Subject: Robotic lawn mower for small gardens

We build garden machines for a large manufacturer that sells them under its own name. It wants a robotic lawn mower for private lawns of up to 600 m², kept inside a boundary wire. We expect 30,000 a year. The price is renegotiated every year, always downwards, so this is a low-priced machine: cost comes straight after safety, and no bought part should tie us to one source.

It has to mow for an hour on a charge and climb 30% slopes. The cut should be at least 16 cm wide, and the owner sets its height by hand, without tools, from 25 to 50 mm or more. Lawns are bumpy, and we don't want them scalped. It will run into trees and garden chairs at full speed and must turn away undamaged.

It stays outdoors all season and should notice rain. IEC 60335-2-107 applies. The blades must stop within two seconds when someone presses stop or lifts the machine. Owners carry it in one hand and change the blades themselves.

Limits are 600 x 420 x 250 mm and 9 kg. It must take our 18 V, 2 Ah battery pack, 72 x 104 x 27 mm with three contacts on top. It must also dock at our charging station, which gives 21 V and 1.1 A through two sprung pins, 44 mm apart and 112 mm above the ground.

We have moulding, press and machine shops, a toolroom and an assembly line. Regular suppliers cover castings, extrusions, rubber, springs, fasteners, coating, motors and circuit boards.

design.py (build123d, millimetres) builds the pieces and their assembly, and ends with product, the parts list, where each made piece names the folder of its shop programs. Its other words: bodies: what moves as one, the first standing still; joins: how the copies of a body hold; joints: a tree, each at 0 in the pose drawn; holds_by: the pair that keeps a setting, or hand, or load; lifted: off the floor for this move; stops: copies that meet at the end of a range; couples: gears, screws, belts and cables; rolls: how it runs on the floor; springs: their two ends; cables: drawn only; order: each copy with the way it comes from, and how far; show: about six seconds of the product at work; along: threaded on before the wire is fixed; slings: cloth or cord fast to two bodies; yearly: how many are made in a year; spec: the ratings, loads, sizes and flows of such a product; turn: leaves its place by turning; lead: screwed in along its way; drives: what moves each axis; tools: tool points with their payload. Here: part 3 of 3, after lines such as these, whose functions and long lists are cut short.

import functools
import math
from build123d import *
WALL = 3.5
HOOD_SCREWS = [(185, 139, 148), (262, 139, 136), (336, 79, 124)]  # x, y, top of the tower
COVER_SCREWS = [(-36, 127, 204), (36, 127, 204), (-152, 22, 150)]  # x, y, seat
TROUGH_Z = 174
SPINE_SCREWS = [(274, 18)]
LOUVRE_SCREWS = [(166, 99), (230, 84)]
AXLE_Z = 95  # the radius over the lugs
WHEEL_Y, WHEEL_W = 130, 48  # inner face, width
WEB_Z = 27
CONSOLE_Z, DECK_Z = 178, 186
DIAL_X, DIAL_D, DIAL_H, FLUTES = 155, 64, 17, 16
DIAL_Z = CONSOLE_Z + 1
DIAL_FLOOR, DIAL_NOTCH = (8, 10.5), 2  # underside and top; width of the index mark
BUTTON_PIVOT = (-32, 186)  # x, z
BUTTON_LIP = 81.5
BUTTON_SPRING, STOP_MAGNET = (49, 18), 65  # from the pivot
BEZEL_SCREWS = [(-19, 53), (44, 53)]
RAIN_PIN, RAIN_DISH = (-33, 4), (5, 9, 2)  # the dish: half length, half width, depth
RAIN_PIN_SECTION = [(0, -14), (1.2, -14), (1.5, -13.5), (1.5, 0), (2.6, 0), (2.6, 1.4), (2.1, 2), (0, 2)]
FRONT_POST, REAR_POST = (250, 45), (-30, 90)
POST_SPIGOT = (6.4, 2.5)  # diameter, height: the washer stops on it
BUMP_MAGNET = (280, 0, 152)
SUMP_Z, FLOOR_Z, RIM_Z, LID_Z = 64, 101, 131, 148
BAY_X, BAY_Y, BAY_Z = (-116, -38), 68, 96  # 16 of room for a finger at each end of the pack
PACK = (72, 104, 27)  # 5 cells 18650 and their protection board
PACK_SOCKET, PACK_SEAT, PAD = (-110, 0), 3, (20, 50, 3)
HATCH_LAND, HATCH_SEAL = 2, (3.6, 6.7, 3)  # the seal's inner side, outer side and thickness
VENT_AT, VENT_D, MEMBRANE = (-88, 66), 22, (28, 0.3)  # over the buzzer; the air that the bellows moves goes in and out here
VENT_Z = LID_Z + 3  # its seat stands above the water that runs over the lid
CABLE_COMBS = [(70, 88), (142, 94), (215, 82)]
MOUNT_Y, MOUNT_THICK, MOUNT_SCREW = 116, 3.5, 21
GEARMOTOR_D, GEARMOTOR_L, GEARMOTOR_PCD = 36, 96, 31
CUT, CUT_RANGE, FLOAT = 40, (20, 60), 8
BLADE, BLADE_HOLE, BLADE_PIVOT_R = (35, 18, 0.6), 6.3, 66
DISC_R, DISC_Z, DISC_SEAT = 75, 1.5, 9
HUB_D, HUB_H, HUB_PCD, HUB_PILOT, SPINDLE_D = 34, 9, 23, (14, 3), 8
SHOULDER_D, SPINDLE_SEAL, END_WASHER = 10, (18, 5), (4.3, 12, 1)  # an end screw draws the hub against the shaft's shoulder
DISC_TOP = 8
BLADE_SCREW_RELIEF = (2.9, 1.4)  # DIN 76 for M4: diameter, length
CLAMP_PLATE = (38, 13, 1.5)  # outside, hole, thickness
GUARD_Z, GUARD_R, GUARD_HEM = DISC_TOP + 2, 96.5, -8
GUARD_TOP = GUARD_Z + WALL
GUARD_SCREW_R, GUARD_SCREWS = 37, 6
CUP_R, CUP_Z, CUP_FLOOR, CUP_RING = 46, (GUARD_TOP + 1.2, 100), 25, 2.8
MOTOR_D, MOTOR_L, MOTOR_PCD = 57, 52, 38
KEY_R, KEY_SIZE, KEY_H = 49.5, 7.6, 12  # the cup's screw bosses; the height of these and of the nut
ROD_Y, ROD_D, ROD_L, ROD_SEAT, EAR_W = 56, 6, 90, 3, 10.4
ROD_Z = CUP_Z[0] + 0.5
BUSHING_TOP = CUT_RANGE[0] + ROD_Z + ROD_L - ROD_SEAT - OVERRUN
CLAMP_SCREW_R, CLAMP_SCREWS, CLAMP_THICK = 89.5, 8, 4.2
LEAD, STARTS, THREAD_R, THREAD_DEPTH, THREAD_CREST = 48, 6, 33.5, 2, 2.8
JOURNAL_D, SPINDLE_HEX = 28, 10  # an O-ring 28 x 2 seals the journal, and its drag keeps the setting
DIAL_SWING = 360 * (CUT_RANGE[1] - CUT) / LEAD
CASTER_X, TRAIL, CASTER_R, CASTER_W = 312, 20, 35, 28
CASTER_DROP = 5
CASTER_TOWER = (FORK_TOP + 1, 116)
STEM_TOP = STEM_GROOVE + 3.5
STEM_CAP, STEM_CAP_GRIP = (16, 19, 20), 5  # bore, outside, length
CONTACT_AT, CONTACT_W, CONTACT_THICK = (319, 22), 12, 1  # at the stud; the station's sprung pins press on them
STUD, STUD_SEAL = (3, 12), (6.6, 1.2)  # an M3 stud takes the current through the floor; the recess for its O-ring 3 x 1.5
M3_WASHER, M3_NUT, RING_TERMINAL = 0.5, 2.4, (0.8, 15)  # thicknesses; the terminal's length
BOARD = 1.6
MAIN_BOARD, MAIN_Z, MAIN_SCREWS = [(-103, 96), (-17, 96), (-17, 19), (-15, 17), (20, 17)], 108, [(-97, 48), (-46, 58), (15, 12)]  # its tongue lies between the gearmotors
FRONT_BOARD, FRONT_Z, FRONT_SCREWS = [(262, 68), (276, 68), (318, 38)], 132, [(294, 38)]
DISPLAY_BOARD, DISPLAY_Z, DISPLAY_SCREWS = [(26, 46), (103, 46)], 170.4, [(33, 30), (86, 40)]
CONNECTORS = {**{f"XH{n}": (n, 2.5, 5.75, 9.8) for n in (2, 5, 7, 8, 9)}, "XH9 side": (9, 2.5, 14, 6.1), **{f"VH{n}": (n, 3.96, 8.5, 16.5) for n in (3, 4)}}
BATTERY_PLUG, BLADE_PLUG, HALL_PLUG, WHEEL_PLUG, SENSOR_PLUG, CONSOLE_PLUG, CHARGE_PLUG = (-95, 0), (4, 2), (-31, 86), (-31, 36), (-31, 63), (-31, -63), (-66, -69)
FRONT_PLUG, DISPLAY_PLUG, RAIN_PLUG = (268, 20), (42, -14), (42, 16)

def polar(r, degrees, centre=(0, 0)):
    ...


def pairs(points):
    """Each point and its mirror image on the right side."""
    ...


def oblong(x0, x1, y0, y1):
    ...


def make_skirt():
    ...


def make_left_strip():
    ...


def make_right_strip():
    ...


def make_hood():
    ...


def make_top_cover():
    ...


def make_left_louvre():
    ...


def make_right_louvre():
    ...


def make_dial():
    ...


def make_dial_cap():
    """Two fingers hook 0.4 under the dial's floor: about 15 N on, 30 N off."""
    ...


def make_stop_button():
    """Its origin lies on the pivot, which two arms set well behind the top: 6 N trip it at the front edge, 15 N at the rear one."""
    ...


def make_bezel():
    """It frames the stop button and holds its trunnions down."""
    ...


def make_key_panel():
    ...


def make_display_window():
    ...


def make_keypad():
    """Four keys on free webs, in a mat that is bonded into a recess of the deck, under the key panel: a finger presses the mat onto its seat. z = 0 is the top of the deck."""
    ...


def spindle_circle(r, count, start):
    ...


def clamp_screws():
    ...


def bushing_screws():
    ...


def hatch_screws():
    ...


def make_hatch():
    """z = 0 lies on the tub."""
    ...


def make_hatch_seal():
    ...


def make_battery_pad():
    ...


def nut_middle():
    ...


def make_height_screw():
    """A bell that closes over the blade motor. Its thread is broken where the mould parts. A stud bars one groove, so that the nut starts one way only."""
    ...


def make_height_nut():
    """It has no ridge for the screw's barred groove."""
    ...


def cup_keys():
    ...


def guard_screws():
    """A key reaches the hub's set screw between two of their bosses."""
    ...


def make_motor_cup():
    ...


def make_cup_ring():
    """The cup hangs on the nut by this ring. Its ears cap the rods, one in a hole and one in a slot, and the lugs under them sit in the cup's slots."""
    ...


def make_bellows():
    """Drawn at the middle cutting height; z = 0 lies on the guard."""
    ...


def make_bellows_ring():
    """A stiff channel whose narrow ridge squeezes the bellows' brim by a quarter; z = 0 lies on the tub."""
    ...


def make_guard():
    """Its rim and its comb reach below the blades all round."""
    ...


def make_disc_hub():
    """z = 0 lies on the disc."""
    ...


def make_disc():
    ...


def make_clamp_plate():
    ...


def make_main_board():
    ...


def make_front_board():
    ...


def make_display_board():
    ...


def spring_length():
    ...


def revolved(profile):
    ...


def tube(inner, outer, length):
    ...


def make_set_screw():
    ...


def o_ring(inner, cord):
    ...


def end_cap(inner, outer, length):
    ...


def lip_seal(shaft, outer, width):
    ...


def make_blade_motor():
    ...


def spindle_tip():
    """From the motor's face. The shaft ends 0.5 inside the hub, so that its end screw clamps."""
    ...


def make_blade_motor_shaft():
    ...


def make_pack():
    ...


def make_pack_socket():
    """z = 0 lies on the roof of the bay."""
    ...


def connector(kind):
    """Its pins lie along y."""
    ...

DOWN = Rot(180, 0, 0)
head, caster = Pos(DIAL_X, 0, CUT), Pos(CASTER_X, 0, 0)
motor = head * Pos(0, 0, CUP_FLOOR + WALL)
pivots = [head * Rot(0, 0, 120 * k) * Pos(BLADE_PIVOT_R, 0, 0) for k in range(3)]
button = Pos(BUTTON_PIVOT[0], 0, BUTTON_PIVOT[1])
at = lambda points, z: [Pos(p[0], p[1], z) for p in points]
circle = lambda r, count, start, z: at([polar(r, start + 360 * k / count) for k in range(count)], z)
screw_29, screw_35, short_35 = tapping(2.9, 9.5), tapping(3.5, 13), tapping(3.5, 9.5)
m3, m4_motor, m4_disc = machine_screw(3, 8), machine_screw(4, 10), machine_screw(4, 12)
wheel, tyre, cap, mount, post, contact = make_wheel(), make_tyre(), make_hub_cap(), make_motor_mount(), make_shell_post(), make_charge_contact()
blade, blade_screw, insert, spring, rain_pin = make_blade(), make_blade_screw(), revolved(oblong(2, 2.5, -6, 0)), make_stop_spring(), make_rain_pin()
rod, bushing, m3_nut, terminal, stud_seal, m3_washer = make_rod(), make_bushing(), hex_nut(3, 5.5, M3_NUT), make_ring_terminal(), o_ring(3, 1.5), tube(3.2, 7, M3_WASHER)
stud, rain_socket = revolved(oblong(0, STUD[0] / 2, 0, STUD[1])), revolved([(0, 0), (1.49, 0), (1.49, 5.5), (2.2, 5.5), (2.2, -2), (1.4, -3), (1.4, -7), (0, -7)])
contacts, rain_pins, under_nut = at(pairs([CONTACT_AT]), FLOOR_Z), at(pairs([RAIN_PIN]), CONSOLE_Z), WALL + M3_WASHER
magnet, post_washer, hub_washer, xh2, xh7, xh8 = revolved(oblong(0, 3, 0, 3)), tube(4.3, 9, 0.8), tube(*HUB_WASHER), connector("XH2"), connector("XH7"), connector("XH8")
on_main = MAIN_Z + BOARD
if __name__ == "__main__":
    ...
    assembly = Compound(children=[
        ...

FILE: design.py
        caster * Pos(0, 0, STEM_TOP) * magnet,  # Lift magnet-1
        caster * Pos(0, 0, CASTER_TOWER[1] - STEM_CAP_GRIP) * end_cap(*STEM_CAP),  # Stem cap-1
        head * make_motor_cup(),  # Motor cup-1
        head * Pos(0, 0, CUP_Z[1]) * make_cup_ring(),  # Cup ring-1
        *[head * p * screw_29 for p in at(cup_keys(), CUP_Z[1] + CUP_RING)],  # Cup screw
        *[head * p * rod for p in at(pairs([(0, ROD_Y)]), ROD_Z)],  # Guide rod
        *[p * bushing for p in at(pairs([(DIAL_X, ROD_Y)]), BUSHING_TOP)],  # Ball bushing
        *[p * screw_29 for p in at(bushing_screws(), BUSHING_TOP - 3.1)],  # Bushing screw
        head * Pos(0, 0, CUP_Z[1] - KEY_H) * make_height_nut(),  # Height nut-1
        Pos(DIAL_X, 0, 0) * make_height_screw(),  # Height screw-1
        motor * make_blade_motor(),  # Blade motor-1
        motor * make_blade_motor_shaft(),  # Blade motor shaft-1
        *[head * p * DOWN * m4_motor for p in circle(MOTOR_PCD / 2, 4, 45, CUP_FLOOR)],  # Blade motor screw
        head * Pos(0, 0, CUP_FLOOR) * DOWN * lip_seal(SHOULDER_D, *SPINDLE_SEAL),  # Spindle seal-1
        head * Pos(0, 0, GUARD_TOP) * make_bellows(),  # Bellows-1
        Pos(DIAL_X, 0, FLOOR_Z) * make_bellows_ring(),  # Bellows ring-1
        *[p * DOWN * screw_35 for p in at(clamp_screws(), FLOOR_Z - CLAMP_THICK)],  # Bellows screw
        head * make_guard(),  # Guard-1
        *[head * p * DOWN * screw_35 for p in at(guard_screws(), GUARD_Z)],  # Guard screw
        head * Pos(0, 0, DISC_SEAT) * make_disc_hub(),  # Disc hub-1
        head * Pos(SPINDLE_D / 2 - 0.5 + 12, 0, DISC_SEAT + HUB_H / 2) * Rot(0, 90, 0) * make_set_screw(),  # Set screw-1
        head * Pos(0, 0, DISC_SEAT - HUB_PILOT[1] - END_WASHER[2]) * tube(*END_WASHER),  # End washer-1
        head * Pos(0, 0, DISC_SEAT - HUB_PILOT[1] - END_WASHER[2]) * DOWN * m4_motor,  # End screw-1
        head * make_disc(),  # Disc-1
        head * Pos(0, 0, DISC_SEAT - WALL - CLAMP_PLATE[2]) * make_clamp_plate(),  # Clamp plate-1
        *[head * p * DOWN * m4_disc for p in circle(HUB_PCD / 2, 3, 60, DISC_SEAT - WALL - CLAMP_PLATE[2])],  # Disc screw
        *[p * Pos(0, 0, DISC_Z) * DOWN * insert for p in pivots],  # Insert
        *[p * blade for p in pivots],  # Blade
        *[p * blade_screw for p in pivots],  # Blade screw
        Pos(DIAL_X, 0, DIAL_Z + 0.5) * o_ring(JOURNAL_D, 2),  # Dial O-ring-1
        Pos(DIAL_X, 0, DIAL_Z) * make_dial(),  # Dial-1
        Pos(DIAL_X, 0, DIAL_Z + DIAL_FLOOR[1]) * short_35,  # Dial screw-1
        Pos(DIAL_X, 0, DIAL_Z + DIAL_H - 2) * make_dial_cap(),  # Dial cap-1
        button * make_stop_button(),  # Stop button-1
        button * Pos(STOP_MAGNET, 0, 0) * magnet,  # Stop magnet-1
        *[Pos(BUTTON_PIVOT[0] + x, y, CONSOLE_Z) * spring for x, y in pairs([BUTTON_SPRING])],  # Stop spring
        Pos() * make_bezel(),  # Bezel-1
        *[p * screw_29 for p in at(pairs(BEZEL_SCREWS), CONSOLE_Z + 3)],  # Bezel screw
        Pos(0, 0, DECK_Z) * make_key_panel(),  # Key panel-1
        Pos(0, 0, DECK_Z - 1.5) * make_display_window(),  # Display window-1
        Pos(0, 0, DECK_Z) * make_keypad(),  # Keypad-1
        *[p * rain_pin for p in rain_pins],  # Rain pin
        *[p * Pos(0, 0, RAIN_PIN_SECTION[0][1]) * rain_socket for p in rain_pins],  # Rain socket
        Pos(*VENT_AT, VENT_Z) * revolved(oblong(0, MEMBRANE[0] / 2, 0, MEMBRANE[1])),  # Vent membrane-1
        Pos(0, 0, MAIN_Z) * make_main_board(),  # Main board-1
        Pos(0, 0, FRONT_Z) * make_front_board(),  # Front board-1
        Pos(0, 0, DISPLAY_Z) * make_display_board(),  # Display board-1
        *[p * screw_29 for p in at(pairs(MAIN_SCREWS), on_main) + at(pairs(FRONT_SCREWS), FRONT_Z + BOARD)],  # Board screw
        *[p * DOWN * screw_29 for p in at(pairs(DISPLAY_SCREWS), DISPLAY_Z)],  # Display screw
        Pos(*BATTERY_PLUG, on_main) * connector("VH3"),  # Battery connector-1
        Pos(*BLADE_PLUG, on_main) * connector("VH4"),  # Blade connector-1
        Pos(*HALL_PLUG, on_main) * connector("XH5"),  # Hall connector-1
        *[p * xh8 for p in at(pairs([WHEEL_PLUG]), on_main)],  # Wheel connector
        Pos(*SENSOR_PLUG, on_main) * connector("XH9"),  # Sensor connector-1
        *[p * xh7 for p in (Pos(*CONSOLE_PLUG, on_main), Pos(*DISPLAY_PLUG, DISPLAY_Z) * DOWN)],  # Loom connector
        *[p * xh2 for p in (Pos(*CHARGE_PLUG, on_main), Pos(*RAIN_PLUG, DISPLAY_Z) * DOWN)],  # Lead connector
        Pos(*FRONT_PLUG, FRONT_Z + BOARD) * connector("XH9 side"),  # Front connector-1
        *[p * contact for p in contacts],  # Charge contact
        *[p * Pos(0, 0, -CONTACT_THICK) * stud for p in contacts],  # Contact stud
        *[p * Pos(0, 0, STUD_SEAL[1] / 2) * stud_seal for p in contacts],  # Contact O-ring
        *[p * Pos(0, 0, WALL) * m3_washer for p in contacts],  # Contact washer
        *[p * Pos(0, 0, z) * m3_nut for z in (under_nut, under_nut + M3_NUT + RING_TERMINAL[0]) for p in contacts],  # Contact nut
        *[p * Pos(0, 0, under_nut + M3_NUT) * terminal for p in contacts],  # Ring terminal
        Pos(sum(BAY_X) / 2, 0, SUMP_Z + PACK_SEAT) * make_pack(),  # Battery-1
        Pos(*PACK_SOCKET, BAY_Z + WALL) * make_pack_socket(),  # Battery socket-1
        Pos(sum(BAY_X) / 2, 0, SUMP_Z + PACK_SEAT + PACK[2]) * make_battery_pad(),  # Battery pad-1
        Pos(0, 0, SUMP_Z) * make_hatch(),  # Hatch-1
        Pos(0, 0, SUMP_Z - HATCH_LAND) * make_hatch_seal(),  # Hatch seal-1
        *[p * DOWN * screw_35 for p in at(hatch_screws(), SUMP_Z - WALL)],  # Hatch screw
        *[p * post for p in at(pairs([FRONT_POST, REAR_POST]), LID_Z)],  # Shell post
        *[p * post_washer for p in at(pairs([FRONT_POST, REAR_POST]), LID_Z + POST_SPIGOT[1])],  # Post washer
        *[p * screw_35 for p in at(pairs([FRONT_POST, REAR_POST]), LID_Z + POST_SPIGOT[1] + 0.8)],  # Post screw
        Pos() * make_skirt(),  # Skirt-1
        Pos() * make_hood(),  # Hood-1
        Pos() * make_top_cover(),  # Top cover-1
        Pos() * make_left_strip(),  # Left strip-1
        Pos() * make_right_strip(),  # Right strip-1
        Pos() * make_left_louvre(),  # Left louvre-1
        Pos() * make_right_louvre(),  # Right louvre-1
        Pos(*BUMP_MAGNET) * revolved(oblong(0, 5, 0, 5)),  # Bump magnet-1
        *[Pos(x, y, z - WALL) * DOWN * screw_35 for x, y, z in pairs(HOOD_SCREWS + COVER_SCREWS)],  # Shell screw
        *[p * DOWN * screw_29 for p in at(pairs(SPINE_SCREWS + LOUVRE_SCREWS), TROUGH_Z - WALL)],  # Trim screw
    ])


def copies(name, *numbers):
    """copies("Pin", 3): Pin-1 to Pin-3; copies("Pin", 2, 4): Pin-2 to Pin-4."""
    return [f"{name}-{k}" for k in range(numbers[0] if len(numbers) > 1 else 1, numbers[-1] + 1)]


def made(name, material, finish, **more):
    return {name: {"folder": name.lower().replace(" ", "_"), "material": material, "finish": finish, **more}}


def put(what, way, travel):
    return {"put": [what] if isinstance(what, str) else what, "from": list(way), "travel": travel}


def tapped(d, pitch, r, count, start, depth):
    return [{"male": False, "d": d, "pitch": pitch, "from": [*polar(r, start + 360 * k / count), 0], "to": [*polar(r, start + 360 * k / count), depth]} for k in range(count)]


def wheel_drive(k, side):
    """The steps that build one wheel drive and put it into the tub. A tube backs the bearing's inner ring while the shaft is pressed in; then the seal goes on, over a sleeve that covers thread and flats."""
    out, inward = (0, side, 0), (0, -side, 0)
    return [{"group": f"drive {k}", "steps": [{"put": [f"Motor mount-{k}"]}, put([f"Bearing outer ring-{k}", f"Bearing inner ring-{k}"], out, 20), put([f"Gearmotor-{k}", f"Gearmotor shaft-{k}"], inward, 70),
                                              put(copies("Gearmotor screw", 4 * k - 3, 4 * k), out, 20), put(f"Wheel seal-{k}", out, 55), put(f"Mount O-ring-{k}", inward, 105)]},
            put(f"@drive {k}", out, 110), put(copies("Mount screw", 4 * k - 3, 4 * k), out, 20)]


def wheel_on(k, side):
    # The tyre is shot onto the wheel in the mould, not pushed on
    out = (0, side, 0)
    return [{"group": f"wheel {k}", "steps": [{"put": [f"Wheel-{k}"]}, put(f"Tyre-{k}", out, 55)]}, put(f"Hub washer-{k}", out, 50), put(f"@wheel {k}", out, 60), put(f"Wheel washer-{k}", out, 25), put(f"Wheel nut-{k}", out, 25), put(f"Hub cap-{k}", out, 20)]


def cable(d, finish, *through):
    """Each point: x, y, z, direction, and the body if it isn't the frame."""
    return {"d": d, "finish": finish, "through": [[p[4] if len(p) > 4 else "frame", list(p[:3]), list(p[3])] for p in through]}


def into_cup(y):
    """The way of one of the blade motor's leads through the cup's slot and down to the motor."""
    return [(DIAL_X - r, y, CUT + z, way, "head") for r, z, way in ((57, 94, FORE), (42.5, 79, BELOW), (40.5, 46, BELOW), (MOTOR_D / 2, 34, FORE))]


UP, BELOW, FORE, AFT = (0, 0, 1), (0, 0, -1), (1, 0, 0), (-1, 0, 0)
BLACK, GREY, SLATE, SILVER, CHASSIS = "#141516 plastic", "#85898c plastic", "#4f5c6a plastic", "#c9cbcc paint", "#2a2c2e plastic"
GEARMOTOR = "brushless DC motor 36 mm with 71:1 gear head, 18 V 9 W, 34 rpm, 2.5 N m, with Hall sensors"
BLADE_MOTOR = "brushless motor 57 mm, 18 V 56 W, 3500 rpm, 0.15 N m, with Hall sensors"
XH_TOP, VH_TOP = (MAIN_Z + BOARD + CONNECTORS[k][3] for k in ("XH8", "VH4"))
UNDER_DISPLAY = DISPLAY_Z - CONNECTORS["XH8"][3]
SHAFT_END = WHEEL_Y + WEB_Z + WALL - MOUNT_Y - 0.4
MAIN_PLUGS = ["Battery connector-1", "Blade connector-1", "Hall connector-1", "Sensor connector-1", "Loom connector-1", "Lead connector-1", *copies("Wheel connector", 2)]
TERMINAL_Z = FLOOR_Z + WALL + M3_WASHER + M3_NUT + 1.8
STOP_TRAVEL = round(math.degrees(math.asin((BUTTON_PIVOT[1] - CONSOLE_Z) / BUTTON_LIP)), 1)

product = {
    "name": "Robotic lawn mower",
    "yearly": 30000,
    "pieces": {
        **made("Hood", "ASA", SLATE), **made("Top cover", "ASA", GREY), **made("Skirt", "ASA", BLACK),
        **made("Left strip", "ABS", SILVER), **made("Right strip", "ABS", SILVER), **made("Left louvre", "ABS", SILVER), **made("Right louvre", "ABS", SILVER),
        **made("Shell post", "rubber EPDM", "black rubber"),
        **made("Tub", "PP-GF30", CHASSIS), **made("Lid", "ASA", "#55595c plastic"), **made("Rim seal", "silicone", "#dfe3e6 rubber"),
        **made("Hatch", "ABS", CHASSIS), **made("Hatch seal", "foam", "#303030 foam"), **made("Battery pad", "foam", "#303030 foam"),
        **made("Motor mount", "PA6-GF30", BLACK), **made("Wheel", "PP-GF30", "#1e1f20 plastic"), **made("Tyre", "TPE", "black rubber"), **made("Hub cap", "PP", "#1e1f20 plastic"),
        **made("Caster fork", "PA6-GF30", BLACK), **made("Caster wheel", "PP-GF30", CHASSIS), **made("Caster stem", "stainless steel 304", "stainless steel"), **made("Caster axle", "stainless steel 304", "stainless steel"),
        **made("Motor cup", "PP-GF30", BLACK), **made("Cup ring", "PP-GF30", BLACK), **made("Height nut", "PA6", "#e6e2d6 plastic"), **made("Height screw", "acetal (POM)", "#d9dadb plastic"),
        **made("Bellows", "rubber EPDM", "black rubber"), **made("Bellows ring", "PP-GF30", BLACK), **made("Guard", "PP-GF30", CHASSIS),
        **made("Disc hub", "aluminium 6061-T6", "aluminium", threads=tapped(4, 0.7, HUB_PCD / 2, 3, 60, HUB_H) + [{"male": False, "d": 4, "pitch": 0.7, "from": [HUB_D / 2, 0, HUB_H / 2], "to": [SPINDLE_D / 2, 0, HUB_H / 2]}]),
        **made("Disc", "PA6-GF30", BLACK), **made("Clamp plate", "stainless steel 304", "stainless steel"), **made("Blade", "stainless steel 420", "stainless steel"),
        **made("Blade screw", "stainless steel 304", "stainless steel", threads=[{"male": True, "d": 4, "pitch": 0.7, "from": [0, 0, DISC_Z + BLADE_SCREW_RELIEF[1]], "to": [0, 0, DISC_TOP]}]),
        **made("Dial", "ASA", "#3f4855 plastic"), **made("Dial cap", "ASA", "#5c6572 plastic"), **made("Stop button", "ASA", "#e8281e plastic"), **made("Stop spring", "stainless steel 304", "stainless steel"),
        **made("Bezel", "ASA", "#6d7174 plastic"), **made("Key panel", "PET", "#79838c plastic"), **made("Display window", "PC", "clear"), **made("Keypad", "TPE", "#dfe3e6 rubber"),
        **made("Rain pin", "stainless steel 304", "stainless steel"), **made("Charge contact", "brass C260", "nickel"),
        **made("Main board", "FR4", "green"), **made("Front board", "FR4", "green"), **made("Display board", "FR4", "green"),

        "Gearmotor": {"bought": GEARMOTOR, "material": "steel", "finish": "zinc steel", "grams": 470, "threads": tapped(3, 0.5, GEARMOTOR_PCD / 2, 4, 45, -8)},
        "Gearmotor shaft": {"bought": GEARMOTOR, "material": "steel", "finish": "steel", "grams": 50, "threads": [{"male": True, "d": 8, "pitch": 1.25, "from": [0, 0, SHAFT_END], "to": [0, 0, SHAFT_END + 13.7]}]},
        "Blade motor": {"bought": BLADE_MOTOR, "material": "steel", "finish": "aluminium", "grams": 578, "threads": tapped(4, 0.7, MOTOR_PCD / 2, 4, 45, 9)},
        "Blade motor shaft": {"bought": BLADE_MOTOR, "material": "steel", "finish": "steel", "grams": 22, "threads": [{"male": False, "d": 4, "pitch": 0.7, "from": [0, 0, spindle_tip()], "to": [0, 0, spindle_tip() + 12]}]},
        "Guide rod": {"bought": "linear shaft 6 h6 x 90, hardened and chromed", "material": "steel", "finish": "chrome", "grams": 20},
        "Ball bushing": {"bought": "linear ball bushing LMH6LUU, 6 x 12 x 35, with oval flange and seals", "material": "steel", "finish": "steel", "grams": 28},
        "Battery": {"bought": "lithium-ion battery pack 18 V 2 Ah (20 V max), 5 cells 18650, with protection board and thermistor", "material": "ABS", "finish": "#2456b8 plastic", "grams": 400},
        "Battery socket": {"bought": "snap-in battery socket, 3 poles, 10 A", "material": "PA6", "finish": "black plastic", "grams": 4},
        # Header and plug are drawn mated, as one piece
        **{name: {"bought": f"JST {kind} header with keyed plug, {amps} A", "material": "PA6", "finish": "white plastic", "grams": 2}
           for name, kind, amps in (("Battery connector", "VH 3-pin", 10), ("Blade connector", "VH 4-pin", 10), ("Hall connector", "XH 5-pin", 3), ("Loom connector", "XH 7-pin", 3), ("Wheel connector", "XH 8-pin", 3),
                                    ("Sensor connector", "XH 9-pin", 3), ("Lead connector", "XH 2-pin", 3), ("Front connector", "XH 9-pin side-entry", 3))},
        "Ring terminal": {"bought": "crimp ring terminal M3", "material": "copper", "finish": "tin", "grams": 0.5},
        "Rain socket": {"bought": "crimp socket terminal for a 3 mm pin", "material": "brass", "finish": "tin", "grams": 0.5},
        "Contact stud": {"bought": "STUD M3x12", "finish": "stainless steel"}, "Contact O-ring": {"bought": "ORING 3x1.5"}, "Contact washer": {"bought": "ISO7089 M3"}, "Contact nut": {"bought": "ISO4032 M3"},
        "Bearing outer ring": {"bought": "BEARING 6801"}, "Bearing inner ring": {"bought": "BEARING 6801"},  # balls and shields are left out
        "Wheel seal": {"bought": "shaft lip seal 12 x 21 x 7", "material": "rubber NBR", "finish": "black rubber", "grams": 3},
        "Spindle seal": {"bought": "shaft lip seal 10 x 18 x 5", "material": "rubber NBR", "finish": "black rubber", "grams": 2},
        "Stem bush": {"bought": "flanged plain bearing 8 x 10 x 8", "material": "acetal (POM)", "finish": "#d8c98a plastic", "grams": 0.5},
        "Stem cap": {"bought": "rubber end cap 16 x 20", "material": "rubber EPDM", "finish": "black rubber", "grams": 2.5},
        "Vent membrane": {"bought": "self-adhesive acoustic vent 28 mm, water-repellent polyester mesh of 75 rayl on an adhesive ring", "material": "PET", "finish": "white plastic", "grams": 0.1},
        "Mount O-ring": {"bought": "ORING 42x2"}, "Dial O-ring": {"bought": "ORING 28x2"},
        "Lift magnet": {"bought": "MAGNET 6x3"}, "Stop magnet": {"bought": "MAGNET 6x3"}, "Bump magnet": {"bought": "MAGNET 10x5"},
        "Hub washer": {"bought": "ISO7089 M10"}, "Wheel washer": {"bought": "ISO7089 M8"}, "Post washer": {"bought": "ISO7089 M4"}, "Wheel nut": {"bought": "ISO7040 M8"}, "Axle clip": {"bought": "DIN6799 5"}, "Stem clip": {"bought": "DIN6799 7"},
        "Insert": {"bought": "INSERT M4x6"}, "Set screw": {"bought": "ISO4026 M4x12 with locking patch"},
        "Gearmotor screw": {"bought": "ISO7045 M3x8 self-sealing with locking patch"}, "Blade motor screw": {"bought": "ISO7045 M4x10 self-sealing with locking patch"},
        "Disc screw": {"bought": "ISO7045 M4x12 with locking patch"}, "End screw": {"bought": "ISO7045 M4x10 with locking patch"},
        "End washer": {"bought": "large washer ISO 7093, 4.3 x 12 x 1", "material": "stainless steel 304", "finish": "stainless steel", "grams": 0.8},
        **{f"{name} screw": {"bought": "TAPPING 3.5x13"} for name in ("Lid", "Mount", "Bellows", "Guard", "Hatch", "Post", "Shell")},
        "Dial screw": {"bought": "TAPPING 3.5x9.5"},
        **{f"{name} screw": {"bought": "TAPPING 2.9x9.5"} for name in ("Cup", "Bezel", "Board", "Display", "Bushing", "Trim")},
    },
    # At a bump the shell gives 7 mm on its rubber posts and meets its stops, 3 mm before the tyres; it stands here with the frame
    "bodies": {
        "frame": ["Tub-1"],
        **{f"{side} wheel": [f"{name}-{k}" for name in ("Gearmotor shaft", "Bearing inner ring", "Hub washer", "Wheel", "Tyre", "Wheel washer", "Wheel nut", "Hub cap")] for k, side in ((1, "left"), (2, "right"))},
        "dial": ["Height screw-1", "Dial-1", "Dial screw-1", "Dial cap-1"],
        "nut": ["Height nut-1"],
        "head": ["Motor cup-1", "Cup ring-1", "Blade motor-1", "Spindle seal-1", "Guard-1", "Bellows-1", *copies("Guide rod", 2), *copies("Cup screw", 3), *copies("Blade motor screw", 4), *copies("Guard screw", GUARD_SCREWS)],
        "disc": ["Blade motor shaft-1", "Disc hub-1", "Set screw-1", "End washer-1", "End screw-1", "Disc-1", "Clamp plate-1", *copies("Disc screw", 3), *copies("Insert", 3), *copies("Blade screw", 3)],
        **{f"blade {k}": [f"Blade-{k}"] for k in (1, 2, 3)},
        "stop button": ["Stop button-1", "Stop magnet-1"],
        "caster": ["Caster fork-1", "Caster stem-1", "Stem clip-1", "Lift magnet-1", "Caster axle-1", "Axle clip-1"],
        "caster wheel": ["Caster wheel-1"],
    },
    # The stem bushes are also captive between fork and clip. The knurled rain pins are pressed in with sealant, which is not listed
    "joins": [
        *[j for k in (1, 2) for j in ([f"Tyre-{k}", f"Wheel-{k}", "overmould"], [f"Hub cap-{k}", f"Wheel-{k}", "snap"], [f"Bearing outer ring-{k}", f"Motor mount-{k}", "press"], [f"Bearing inner ring-{k}", f"Gearmotor shaft-{k}", "press"],
                                      [f"Wheel seal-{k}", f"Motor mount-{k}", "press"], [f"Stem bush-{k}", "Tub-1", "press"], [f"Rain pin-{k}", "Lid-1", "press"], [f"Rain socket-{k}", f"Rain pin-{k}", "press"],
                                      [f"Contact stud-{k}", f"Charge contact-{k}", "press"], [f"Guide rod-{k}", "Motor cup-1", "press"],
                                      [f"Shell post-{k}", "Hood-1", "snap"], [f"Shell post-{k + 2}", "Skirt-1", "snap"])],
        *[[insert, "Disc-1", "press"] for insert in copies("Insert", 3)],  # knurled and set in hot; the blade screws carry a locking patch
        ["Spindle seal-1", "Motor cup-1", "press"], ["Caster stem-1", "Caster fork-1", "press"], ["Lift magnet-1", "Caster stem-1", "glue"], ["Stop magnet-1", "Stop button-1", "glue"], ["Bump magnet-1", "Hood-1", "glue"],
        ["Dial cap-1", "Dial-1", "snap"], ["Key panel-1", "Lid-1", "glue"], ["Display window-1", "Lid-1", "glue"], ["Vent membrane-1", "Lid-1", "glue"], ["Keypad-1", "Lid-1", "glue"],
        ["Stem cap-1", "Tub-1", "press"], ["Battery pad-1", "Battery-1", "glue"], ["Battery socket-1", "Tub-1", "snap"],
        *[[plug, "Main board-1", "solder"] for plug in MAIN_PLUGS],
        ["Loom connector-2", "Display board-1", "solder"], ["Lead connector-2", "Display board-1", "solder"], ["Front connector-1", "Front board-1", "solder"],
    ],
    "joints": [
        *[{"name": f"{name} wheel", "type": "hinge", "on": "frame", "moves": f"{name} wheel", "at": [0, side * MOUNT_Y, AXLE_Z], "axis": [0, 1, 0]} for name, side in (("left", 1), ("right", -1))],
        {"name": "dial", "type": "hinge", "on": "frame", "moves": "dial", "at": [DIAL_X, 0, CONSOLE_Z], "axis": UP, "range": [-DIAL_SWING, DIAL_SWING], "holds_by": ["Dial O-ring-1", "Height screw-1"]},
        {"name": "height", "type": "slide", "on": "frame", "moves": "nut", "at": [DIAL_X, 0, nut_middle()], "axis": UP, "range": [h - CUT for h in CUT_RANGE]},
        {"name": "float", "type": "slide", "on": "nut", "moves": "head", "at": [DIAL_X, 0, nut_middle()], "axis": UP, "range": [0, FLOAT], "holds_by": "load"},
        {"name": "disc", "type": "hinge", "on": "head", "moves": "disc", "at": [DIAL_X, 0, CUT + CUP_FLOOR], "axis": UP},
        *[{"name": f"blade {k + 1}", "type": "hinge", "on": "disc", "moves": f"blade {k + 1}", "at": [*p, CUT], "axis": UP} for k, p in enumerate(spindle_circle(BLADE_PIVOT_R, 3, 0))],
        {"name": "stop", "type": "hinge", "on": "frame", "moves": "stop button", "at": [BUTTON_PIVOT[0], 0, BUTTON_PIVOT[1]], "axis": [0, 1, 0], "range": [0, STOP_TRAVEL]},
        {"name": "caster", "type": "turn-slide", "on": "frame", "moves": "caster", "at": [CASTER_X, 0, FLOOR_Z], "axis": UP, "range": {"slide": [-CASTER_DROP, 0], "turn": [-180, 180]}, "lifted": True},
        {"name": "caster wheel", "type": "hinge", "on": "caster", "moves": "caster wheel", "at": [CASTER_X - TRAIL, 0, CASTER_R], "axis": [0, 1, 0]},
    ],
    "stops": [
        *[{"joint": "dial", "at": a, "between": ["Dial-1", "Lid-1"]} for a in (-DIAL_SWING, DIAL_SWING)],
        {"joint": "float", "at": 0, "between": ["Cup ring-1", "Height nut-1"]}, {"joint": "float", "at": FLOAT, "between": ["Motor cup-1", "Height nut-1"]},
        {"joint": "stop", "at": 0, "between": ["Stop button-1", "Bezel-1"]}, {"joint": "stop", "at": STOP_TRAVEL, "between": ["Stop button-1", "Lid-1"]},
        {"joint": "caster.slide", "at": 0, "between": ["Caster fork-1", "Stem bush-1"]}, {"joint": "caster.slide", "at": -CASTER_DROP, "between": ["Stem clip-1", "Stem bush-2"]},
    ],
    "couples": [{"follows": "height", "drive": "dial", "ratio": -LEAD / 360, "starts": STARTS, "between": ["Height nut-1", "Height screw-1"]}],
    "springs": [{"copy": f"Stop spring-{k + 1}", "from": ["frame", [BUTTON_PIVOT[0] + x, y, CONSOLE_Z]], "to": ["stop button", [BUTTON_PIVOT[0] + x, y, CONSOLE_Z + spring_length()]]} for k, (x, y) in enumerate(pairs([BUTTON_SPRING]))],
    "slings": [["Bellows-1", "frame", "head"]],
    "rolls": {"along": FORE, "wheels": [["left wheel", "Tyre-1"], ["right wheel", "Tyre-2"], ["caster wheel", "Caster wheel-1"]]},
    "drives": [
        *[{"joint": f"{side} wheel", "by": [f"Gearmotor-{k}", f"Gearmotor shaft-{k}"], "rated": 2.5, "peak": 5, "speed": 205, "brake": False} for k, side in ((1, "left"), (2, "right"))],
        {"joint": "disc", "by": ["Blade motor-1", "Blade motor shaft-1"], "rated": 0.15, "peak": 0.3, "speed": 21000, "brake": False},
    ],
    "tools": [{"on": "Disc-1", "at": [DIAL_X, 0, CUT], "payload_kg": 0}],
    # Rails: 18 V, 10 A fuse, from the battery through its socket, the battery lead and the main switch, a MOSFET that the power key closes and the controller holds. Switched off, the pack feeds nothing.
    # 21 V 1.1 A from the station through contacts, studs, a fuse, the charge switch and a diode. 5 V 1 A and 3.3 V 0.6 A from regulators on the main board, fed by pack or station, so a flat mower wakes and charges.
    # Wheel motors: a DRV8313 bridge each, which a shunt and its comparator limit to 2.5 A, by the motor's 8-core lead (three phases, three Hall signals, 5 V, ground).
    # Blade motor: three half bridges of two DRV8245 (8 A peak) and the brake relay, by three 0.75 mm2 wires; its Hall sensors by a 5-core lead.
    # Loop coils, the lift sensor and two bump sensors: front board, by the front loom. Keys, display, radio, rain pins and the stop button's two Hall sensors: display board, by the console loom.
    # Stop: a window comparator clears a latch when the button is pressed or its magnet is missing or reversed, and the lift sensor clears it too; only the start key sets it again. The latch holds every bridge input low and drops the relay.
    # The second sensor goes to the controller. The relay also drops when the controller resets or the supply fails: it parts the blade motor from its bridge and brakes it through two resistors in 1.2 s.
    "cables": [
        *[cable(2.2, finish, (PACK_SOCKET[0], y, BAY_Z + WALL + 5, UP), (PACK_SOCKET[0], y, VH_TOP, UP), ((PACK_SOCKET[0] + BATTERY_PLUG[0]) / 2, y, VH_TOP + 7.5, FORE), (BATTERY_PLUG[0], y, VH_TOP, BELOW))
          for k, finish in enumerate(("red rubber", "white rubber", "black rubber")) for y in [(k - 1) * CONNECTORS["VH3"][1]]],  # plus, thermistor, minus
        *[cable(4, "black rubber", (0, s * (MOUNT_Y - GEARMOTOR_L + 5), AXLE_Z + GEARMOTOR_D / 2 - 0.5, UP), (-15.5, s * 31, XH_TOP + 15, AFT), (WHEEL_PLUG[0], s * WHEEL_PLUG[1], XH_TOP, BELOW)) for s in (1, -1)],
        *[cable(2.1, finish, (BLADE_PLUG[0], BLADE_PLUG[1] + (k - 1.5) * CONNECTORS["VH4"][1], VH_TOP, UP), (BLADE_PLUG[0] + 12, 3 * k, VH_TOP + 12, (1, 0.6, 0)), (52, 26 + 2.6 * k, 132, FORE), *into_cup(2.2 * k - 4.2))
          for k, finish in enumerate(("yellow rubber", "green rubber", "blue rubber"))],
        cable(3.2, "black rubber", (*HALL_PLUG, XH_TOP, UP), (-18, HALL_PLUG[1] - 3, XH_TOP + 13, (1, -0.4, 0)), (20, 58, 132, (1, -0.7, 0)), (56, 37, 132, (1, -0.5, 0)), *into_cup(3.1)),
        cable(3.8, "white rubber", (*SENSOR_PLUG, XH_TOP, UP), (-17, 66, XH_TOP + 14, (1, 0.3, 0)), (20, 80, 124, (1, 0.3, -0.2)), *((x, y, 120, FORE) for x, y in CABLE_COMBS), (236, 52, 128, (0, -1, 0.2)), (FRONT_PLUG[0] - 7, FRONT_PLUG[1], FRONT_Z + BOARD + 3, FORE)),
        cable(3.5, "white rubber", (*CONSOLE_PLUG, XH_TOP, UP), (-14, -64, 135, FORE), (45, -72, 128, FORE), (80, -52, 128, (0, 1, 0)), (58, -24, 138, (-1, 0.6, 0.5)), (*DISPLAY_PLUG, UNDER_DISPLAY, UP)),  # its loop lets the lid rise 80 for unplugging
        *[cable(1.2, "yellow rubber", (RAIN_PIN[0], s * RAIN_PIN[1], CONSOLE_Z - 21, BELOW), (-22, 8 + 3 * s, 150, FORE), (30, RAIN_PLUG[1] + 1.25 * s, 152, FORE), (RAIN_PLUG[0], RAIN_PLUG[1] + 1.25 * s, UNDER_DISPLAY, UP)) for s in (1, -1)],
        *[cable(2, finish, (CONTACT_AT[0] - RING_TERMINAL[1], s * CONTACT_AT[1], TERMINAL_Z, AFT), (280, s * CONTACT_AT[1] - 6, z - 3, (-1, -0.6, 0.2)), (250, -52 + 3 * s, z, (-1, -1, 0)), *((x, -y, z, AFT) for x, y in CABLE_COMBS[::-1]), (10, -88, z + 6, AFT),
                (-54, CHARGE_PLUG[1] - 5 + 1.25 * s, XH_TOP + 12 + s, (-1, 0.4, 0)), (CHARGE_PLUG[0], CHARGE_PLUG[1] + 1.25 * s, XH_TOP, BELOW))
          for s, z, finish in ((1, 121, "red rubber"), (-1, 117, "black rubber"))],
    ],
    "order": [
        {"put": ["Tub-1"]}, put("Stem bush-1", BELOW, 15), put("Stem bush-2", UP, 15), put("Battery socket-1", UP, 10),
        *wheel_drive(1, 1), *wheel_drive(2, -1),
        *[step for k in (1, 2) for step in ({"group": f"contact {k}", "steps": [{"put": [f"Charge contact-{k}"]}, put(f"Contact stud-{k}", BELOW, 15), put(f"Contact O-ring-{k}", UP, 15)]}, put(f"@contact {k}", BELOW, 25))],
        put(copies("Contact washer", 2), UP, 15), put(copies("Contact nut", 2), UP, 15), put(copies("Ring terminal", 2), UP, 15), put(copies("Contact nut", 3, 4), UP, 15),
        {"group": "caster", "steps": [{"put": ["Caster fork-1"]}, put("Caster stem-1", BELOW, 110), put("Caster wheel-1", BELOW, 50), put("Caster axle-1", (0, -1, 0), 50), put("Axle clip-1", AFT, 15)]},
        put("@caster", BELOW, 45), put("Stem clip-1", AFT, 15), put("Lift magnet-1", UP, 10), put("Stem cap-1", UP, 25),
        put(copies("Ball bushing", 2), UP, 40), put(copies("Bushing screw", 4), UP, 15),
        {"group": "head", "steps": [{"put": ["Motor cup-1"]}, put("Spindle seal-1", BELOW, 15), put(["Blade motor-1", "Blade motor shaft-1"], UP, 100), put(copies("Blade motor screw", 4), BELOW, 25),
                                    put("Disc hub-1", BELOW, 20), put("End washer-1", BELOW, 10), put("End screw-1", BELOW, 15), put("Set screw-1", FORE, 15)]},
        put("@head", BELOW, 100), put(copies("Guide rod", 2), UP, 90),
        {"group": "lift", "steps": [{"put": ["Height screw-1"]}, {**put("Height nut-1", BELOW, 36), "lead": LEAD, "at": [DIAL_X, 0, 0]}]},
        put("@lift", UP, 45), put("Cup ring-1", UP, 55), put(copies("Cup screw", 3), UP, 15),
        put("Bellows-1", BELOW, 60), put("Bellows ring-1", BELOW, 60), put(copies("Bellows screw", CLAMP_SCREWS), BELOW, 20), put("Guard-1", BELOW, 20), put(copies("Guard screw", GUARD_SCREWS), BELOW, 15),
        {"group": "disc", "steps": [{"put": ["Disc-1"]}, put(copies("Insert", 3), BELOW, 10), put(copies("Blade", 3), BELOW, 10), put(copies("Blade screw", 3), BELOW, 15)]},
        put("@disc", BELOW, 25), put("Clamp plate-1", BELOW, 15), put(copies("Disc screw", 3), BELOW, 20),
        {"group": "main board", "steps": [{"put": ["Main board-1"]}, put(MAIN_PLUGS, UP, 10)]},
        {"group": "front board", "steps": [{"put": ["Front board-1"]}, put("Front connector-1", UP, 10)]},
        put("@main board", UP, 40), put("@front board", UP, 20), put(copies("Board screw", 8), UP, 20),
        {"group": "display board", "steps": [{"put": ["Display board-1"]}, put(["Loom connector-2", "Lead connector-2"], BELOW, 10)]},
        {"group": "button", "steps": [{"put": ["Stop button-1"]}, put("Stop magnet-1", BELOW, 10)]},
        {"group": "lid", "steps": [{"put": ["Lid-1"]}, put(["Display window-1", "Vent membrane-1"], UP, 10), put("Keypad-1", UP, 15), put("Key panel-1", UP, 10), put(copies("Rain pin", 2), UP, 20), put(copies("Rain socket", 2), BELOW, 15),
                                   put("@display board", BELOW, 55), put(copies("Display screw", 4), BELOW, 20),
                                   put(copies("Stop spring", 2), UP, 15), put("@button", UP, 40), put("Bezel-1", UP, 45), put(copies("Bezel screw", 4), UP, 25), put(copies("Shell post", 4), UP, 10), put(copies("Post washer", 4), UP, 40), put(copies("Post screw", 4), UP, 50)]},
        put("Rim seal-1", UP, 65), put("@lid", UP, 65), put(copies("Lid screw", 12), UP, 20),
        put("Dial O-ring-1", UP, 15), put("Dial-1", UP, 15), put("Dial screw-1", UP, 20), put("Dial cap-1", UP, 15),
        *wheel_on(1, 1), *wheel_on(2, -1),
        {"group": "top", "steps": [{"put": ["Hood-1"]}, put("Bump magnet-1", BELOW, 15), put("Top cover-1", UP, 55), put(["Left louvre-1", "Right louvre-1"], UP, 45), put(copies("Trim screw", 6), BELOW, 15)]},
        {"group": "shell", "steps": [{"put": ["Skirt-1"]}, put(["Left strip-1", "Right strip-1"], UP, 110), put("@top", UP, 105), put(copies("Shell screw", 12), BELOW, 60)]},
        put("@shell", UP, 175),
        {"group": "battery", "steps": [{"put": ["Battery-1"]}, put("Battery pad-1", UP, 10)]}, put("@battery", BELOW, 45),
        {"group": "hatch", "steps": [{"put": ["Hatch-1"]}, put("Hatch seal-1", UP, 10)]}, put("@hatch", BELOW, 15), put(copies("Hatch screw", 6), BELOW, 20),
    ],
    "show": [
        {"move": {"dial": DIAL_SWING}, "seconds": 1},
        {"move": {"dial": -DIAL_SWING / 2}, "seconds": 1},
        {"move": {"roll": 450, "disc": 3600, "float": FLOAT}, "seconds": 2, "steady": True},
        {"move": {"roll": 300, "disc": 5400, "float": 0, "caster.turn": 180}, "seconds": 1},
        {"move": {"stop": STOP_TRAVEL, "disc": 5760}, "seconds": 0.5},
        {"move": {"stop": 0}, "seconds": 0.5},
    ],
    "spec": {"size": [530, 360, 225], "grams": 8000, "volts": 18, "watts": 36, "run_hours": 1,
             "work": [{"drive": "dial", "by": "hand", "out": "height", "travel": CUT_RANGE[1] - CUT_RANGE[0], "newtons": 12}]},
}
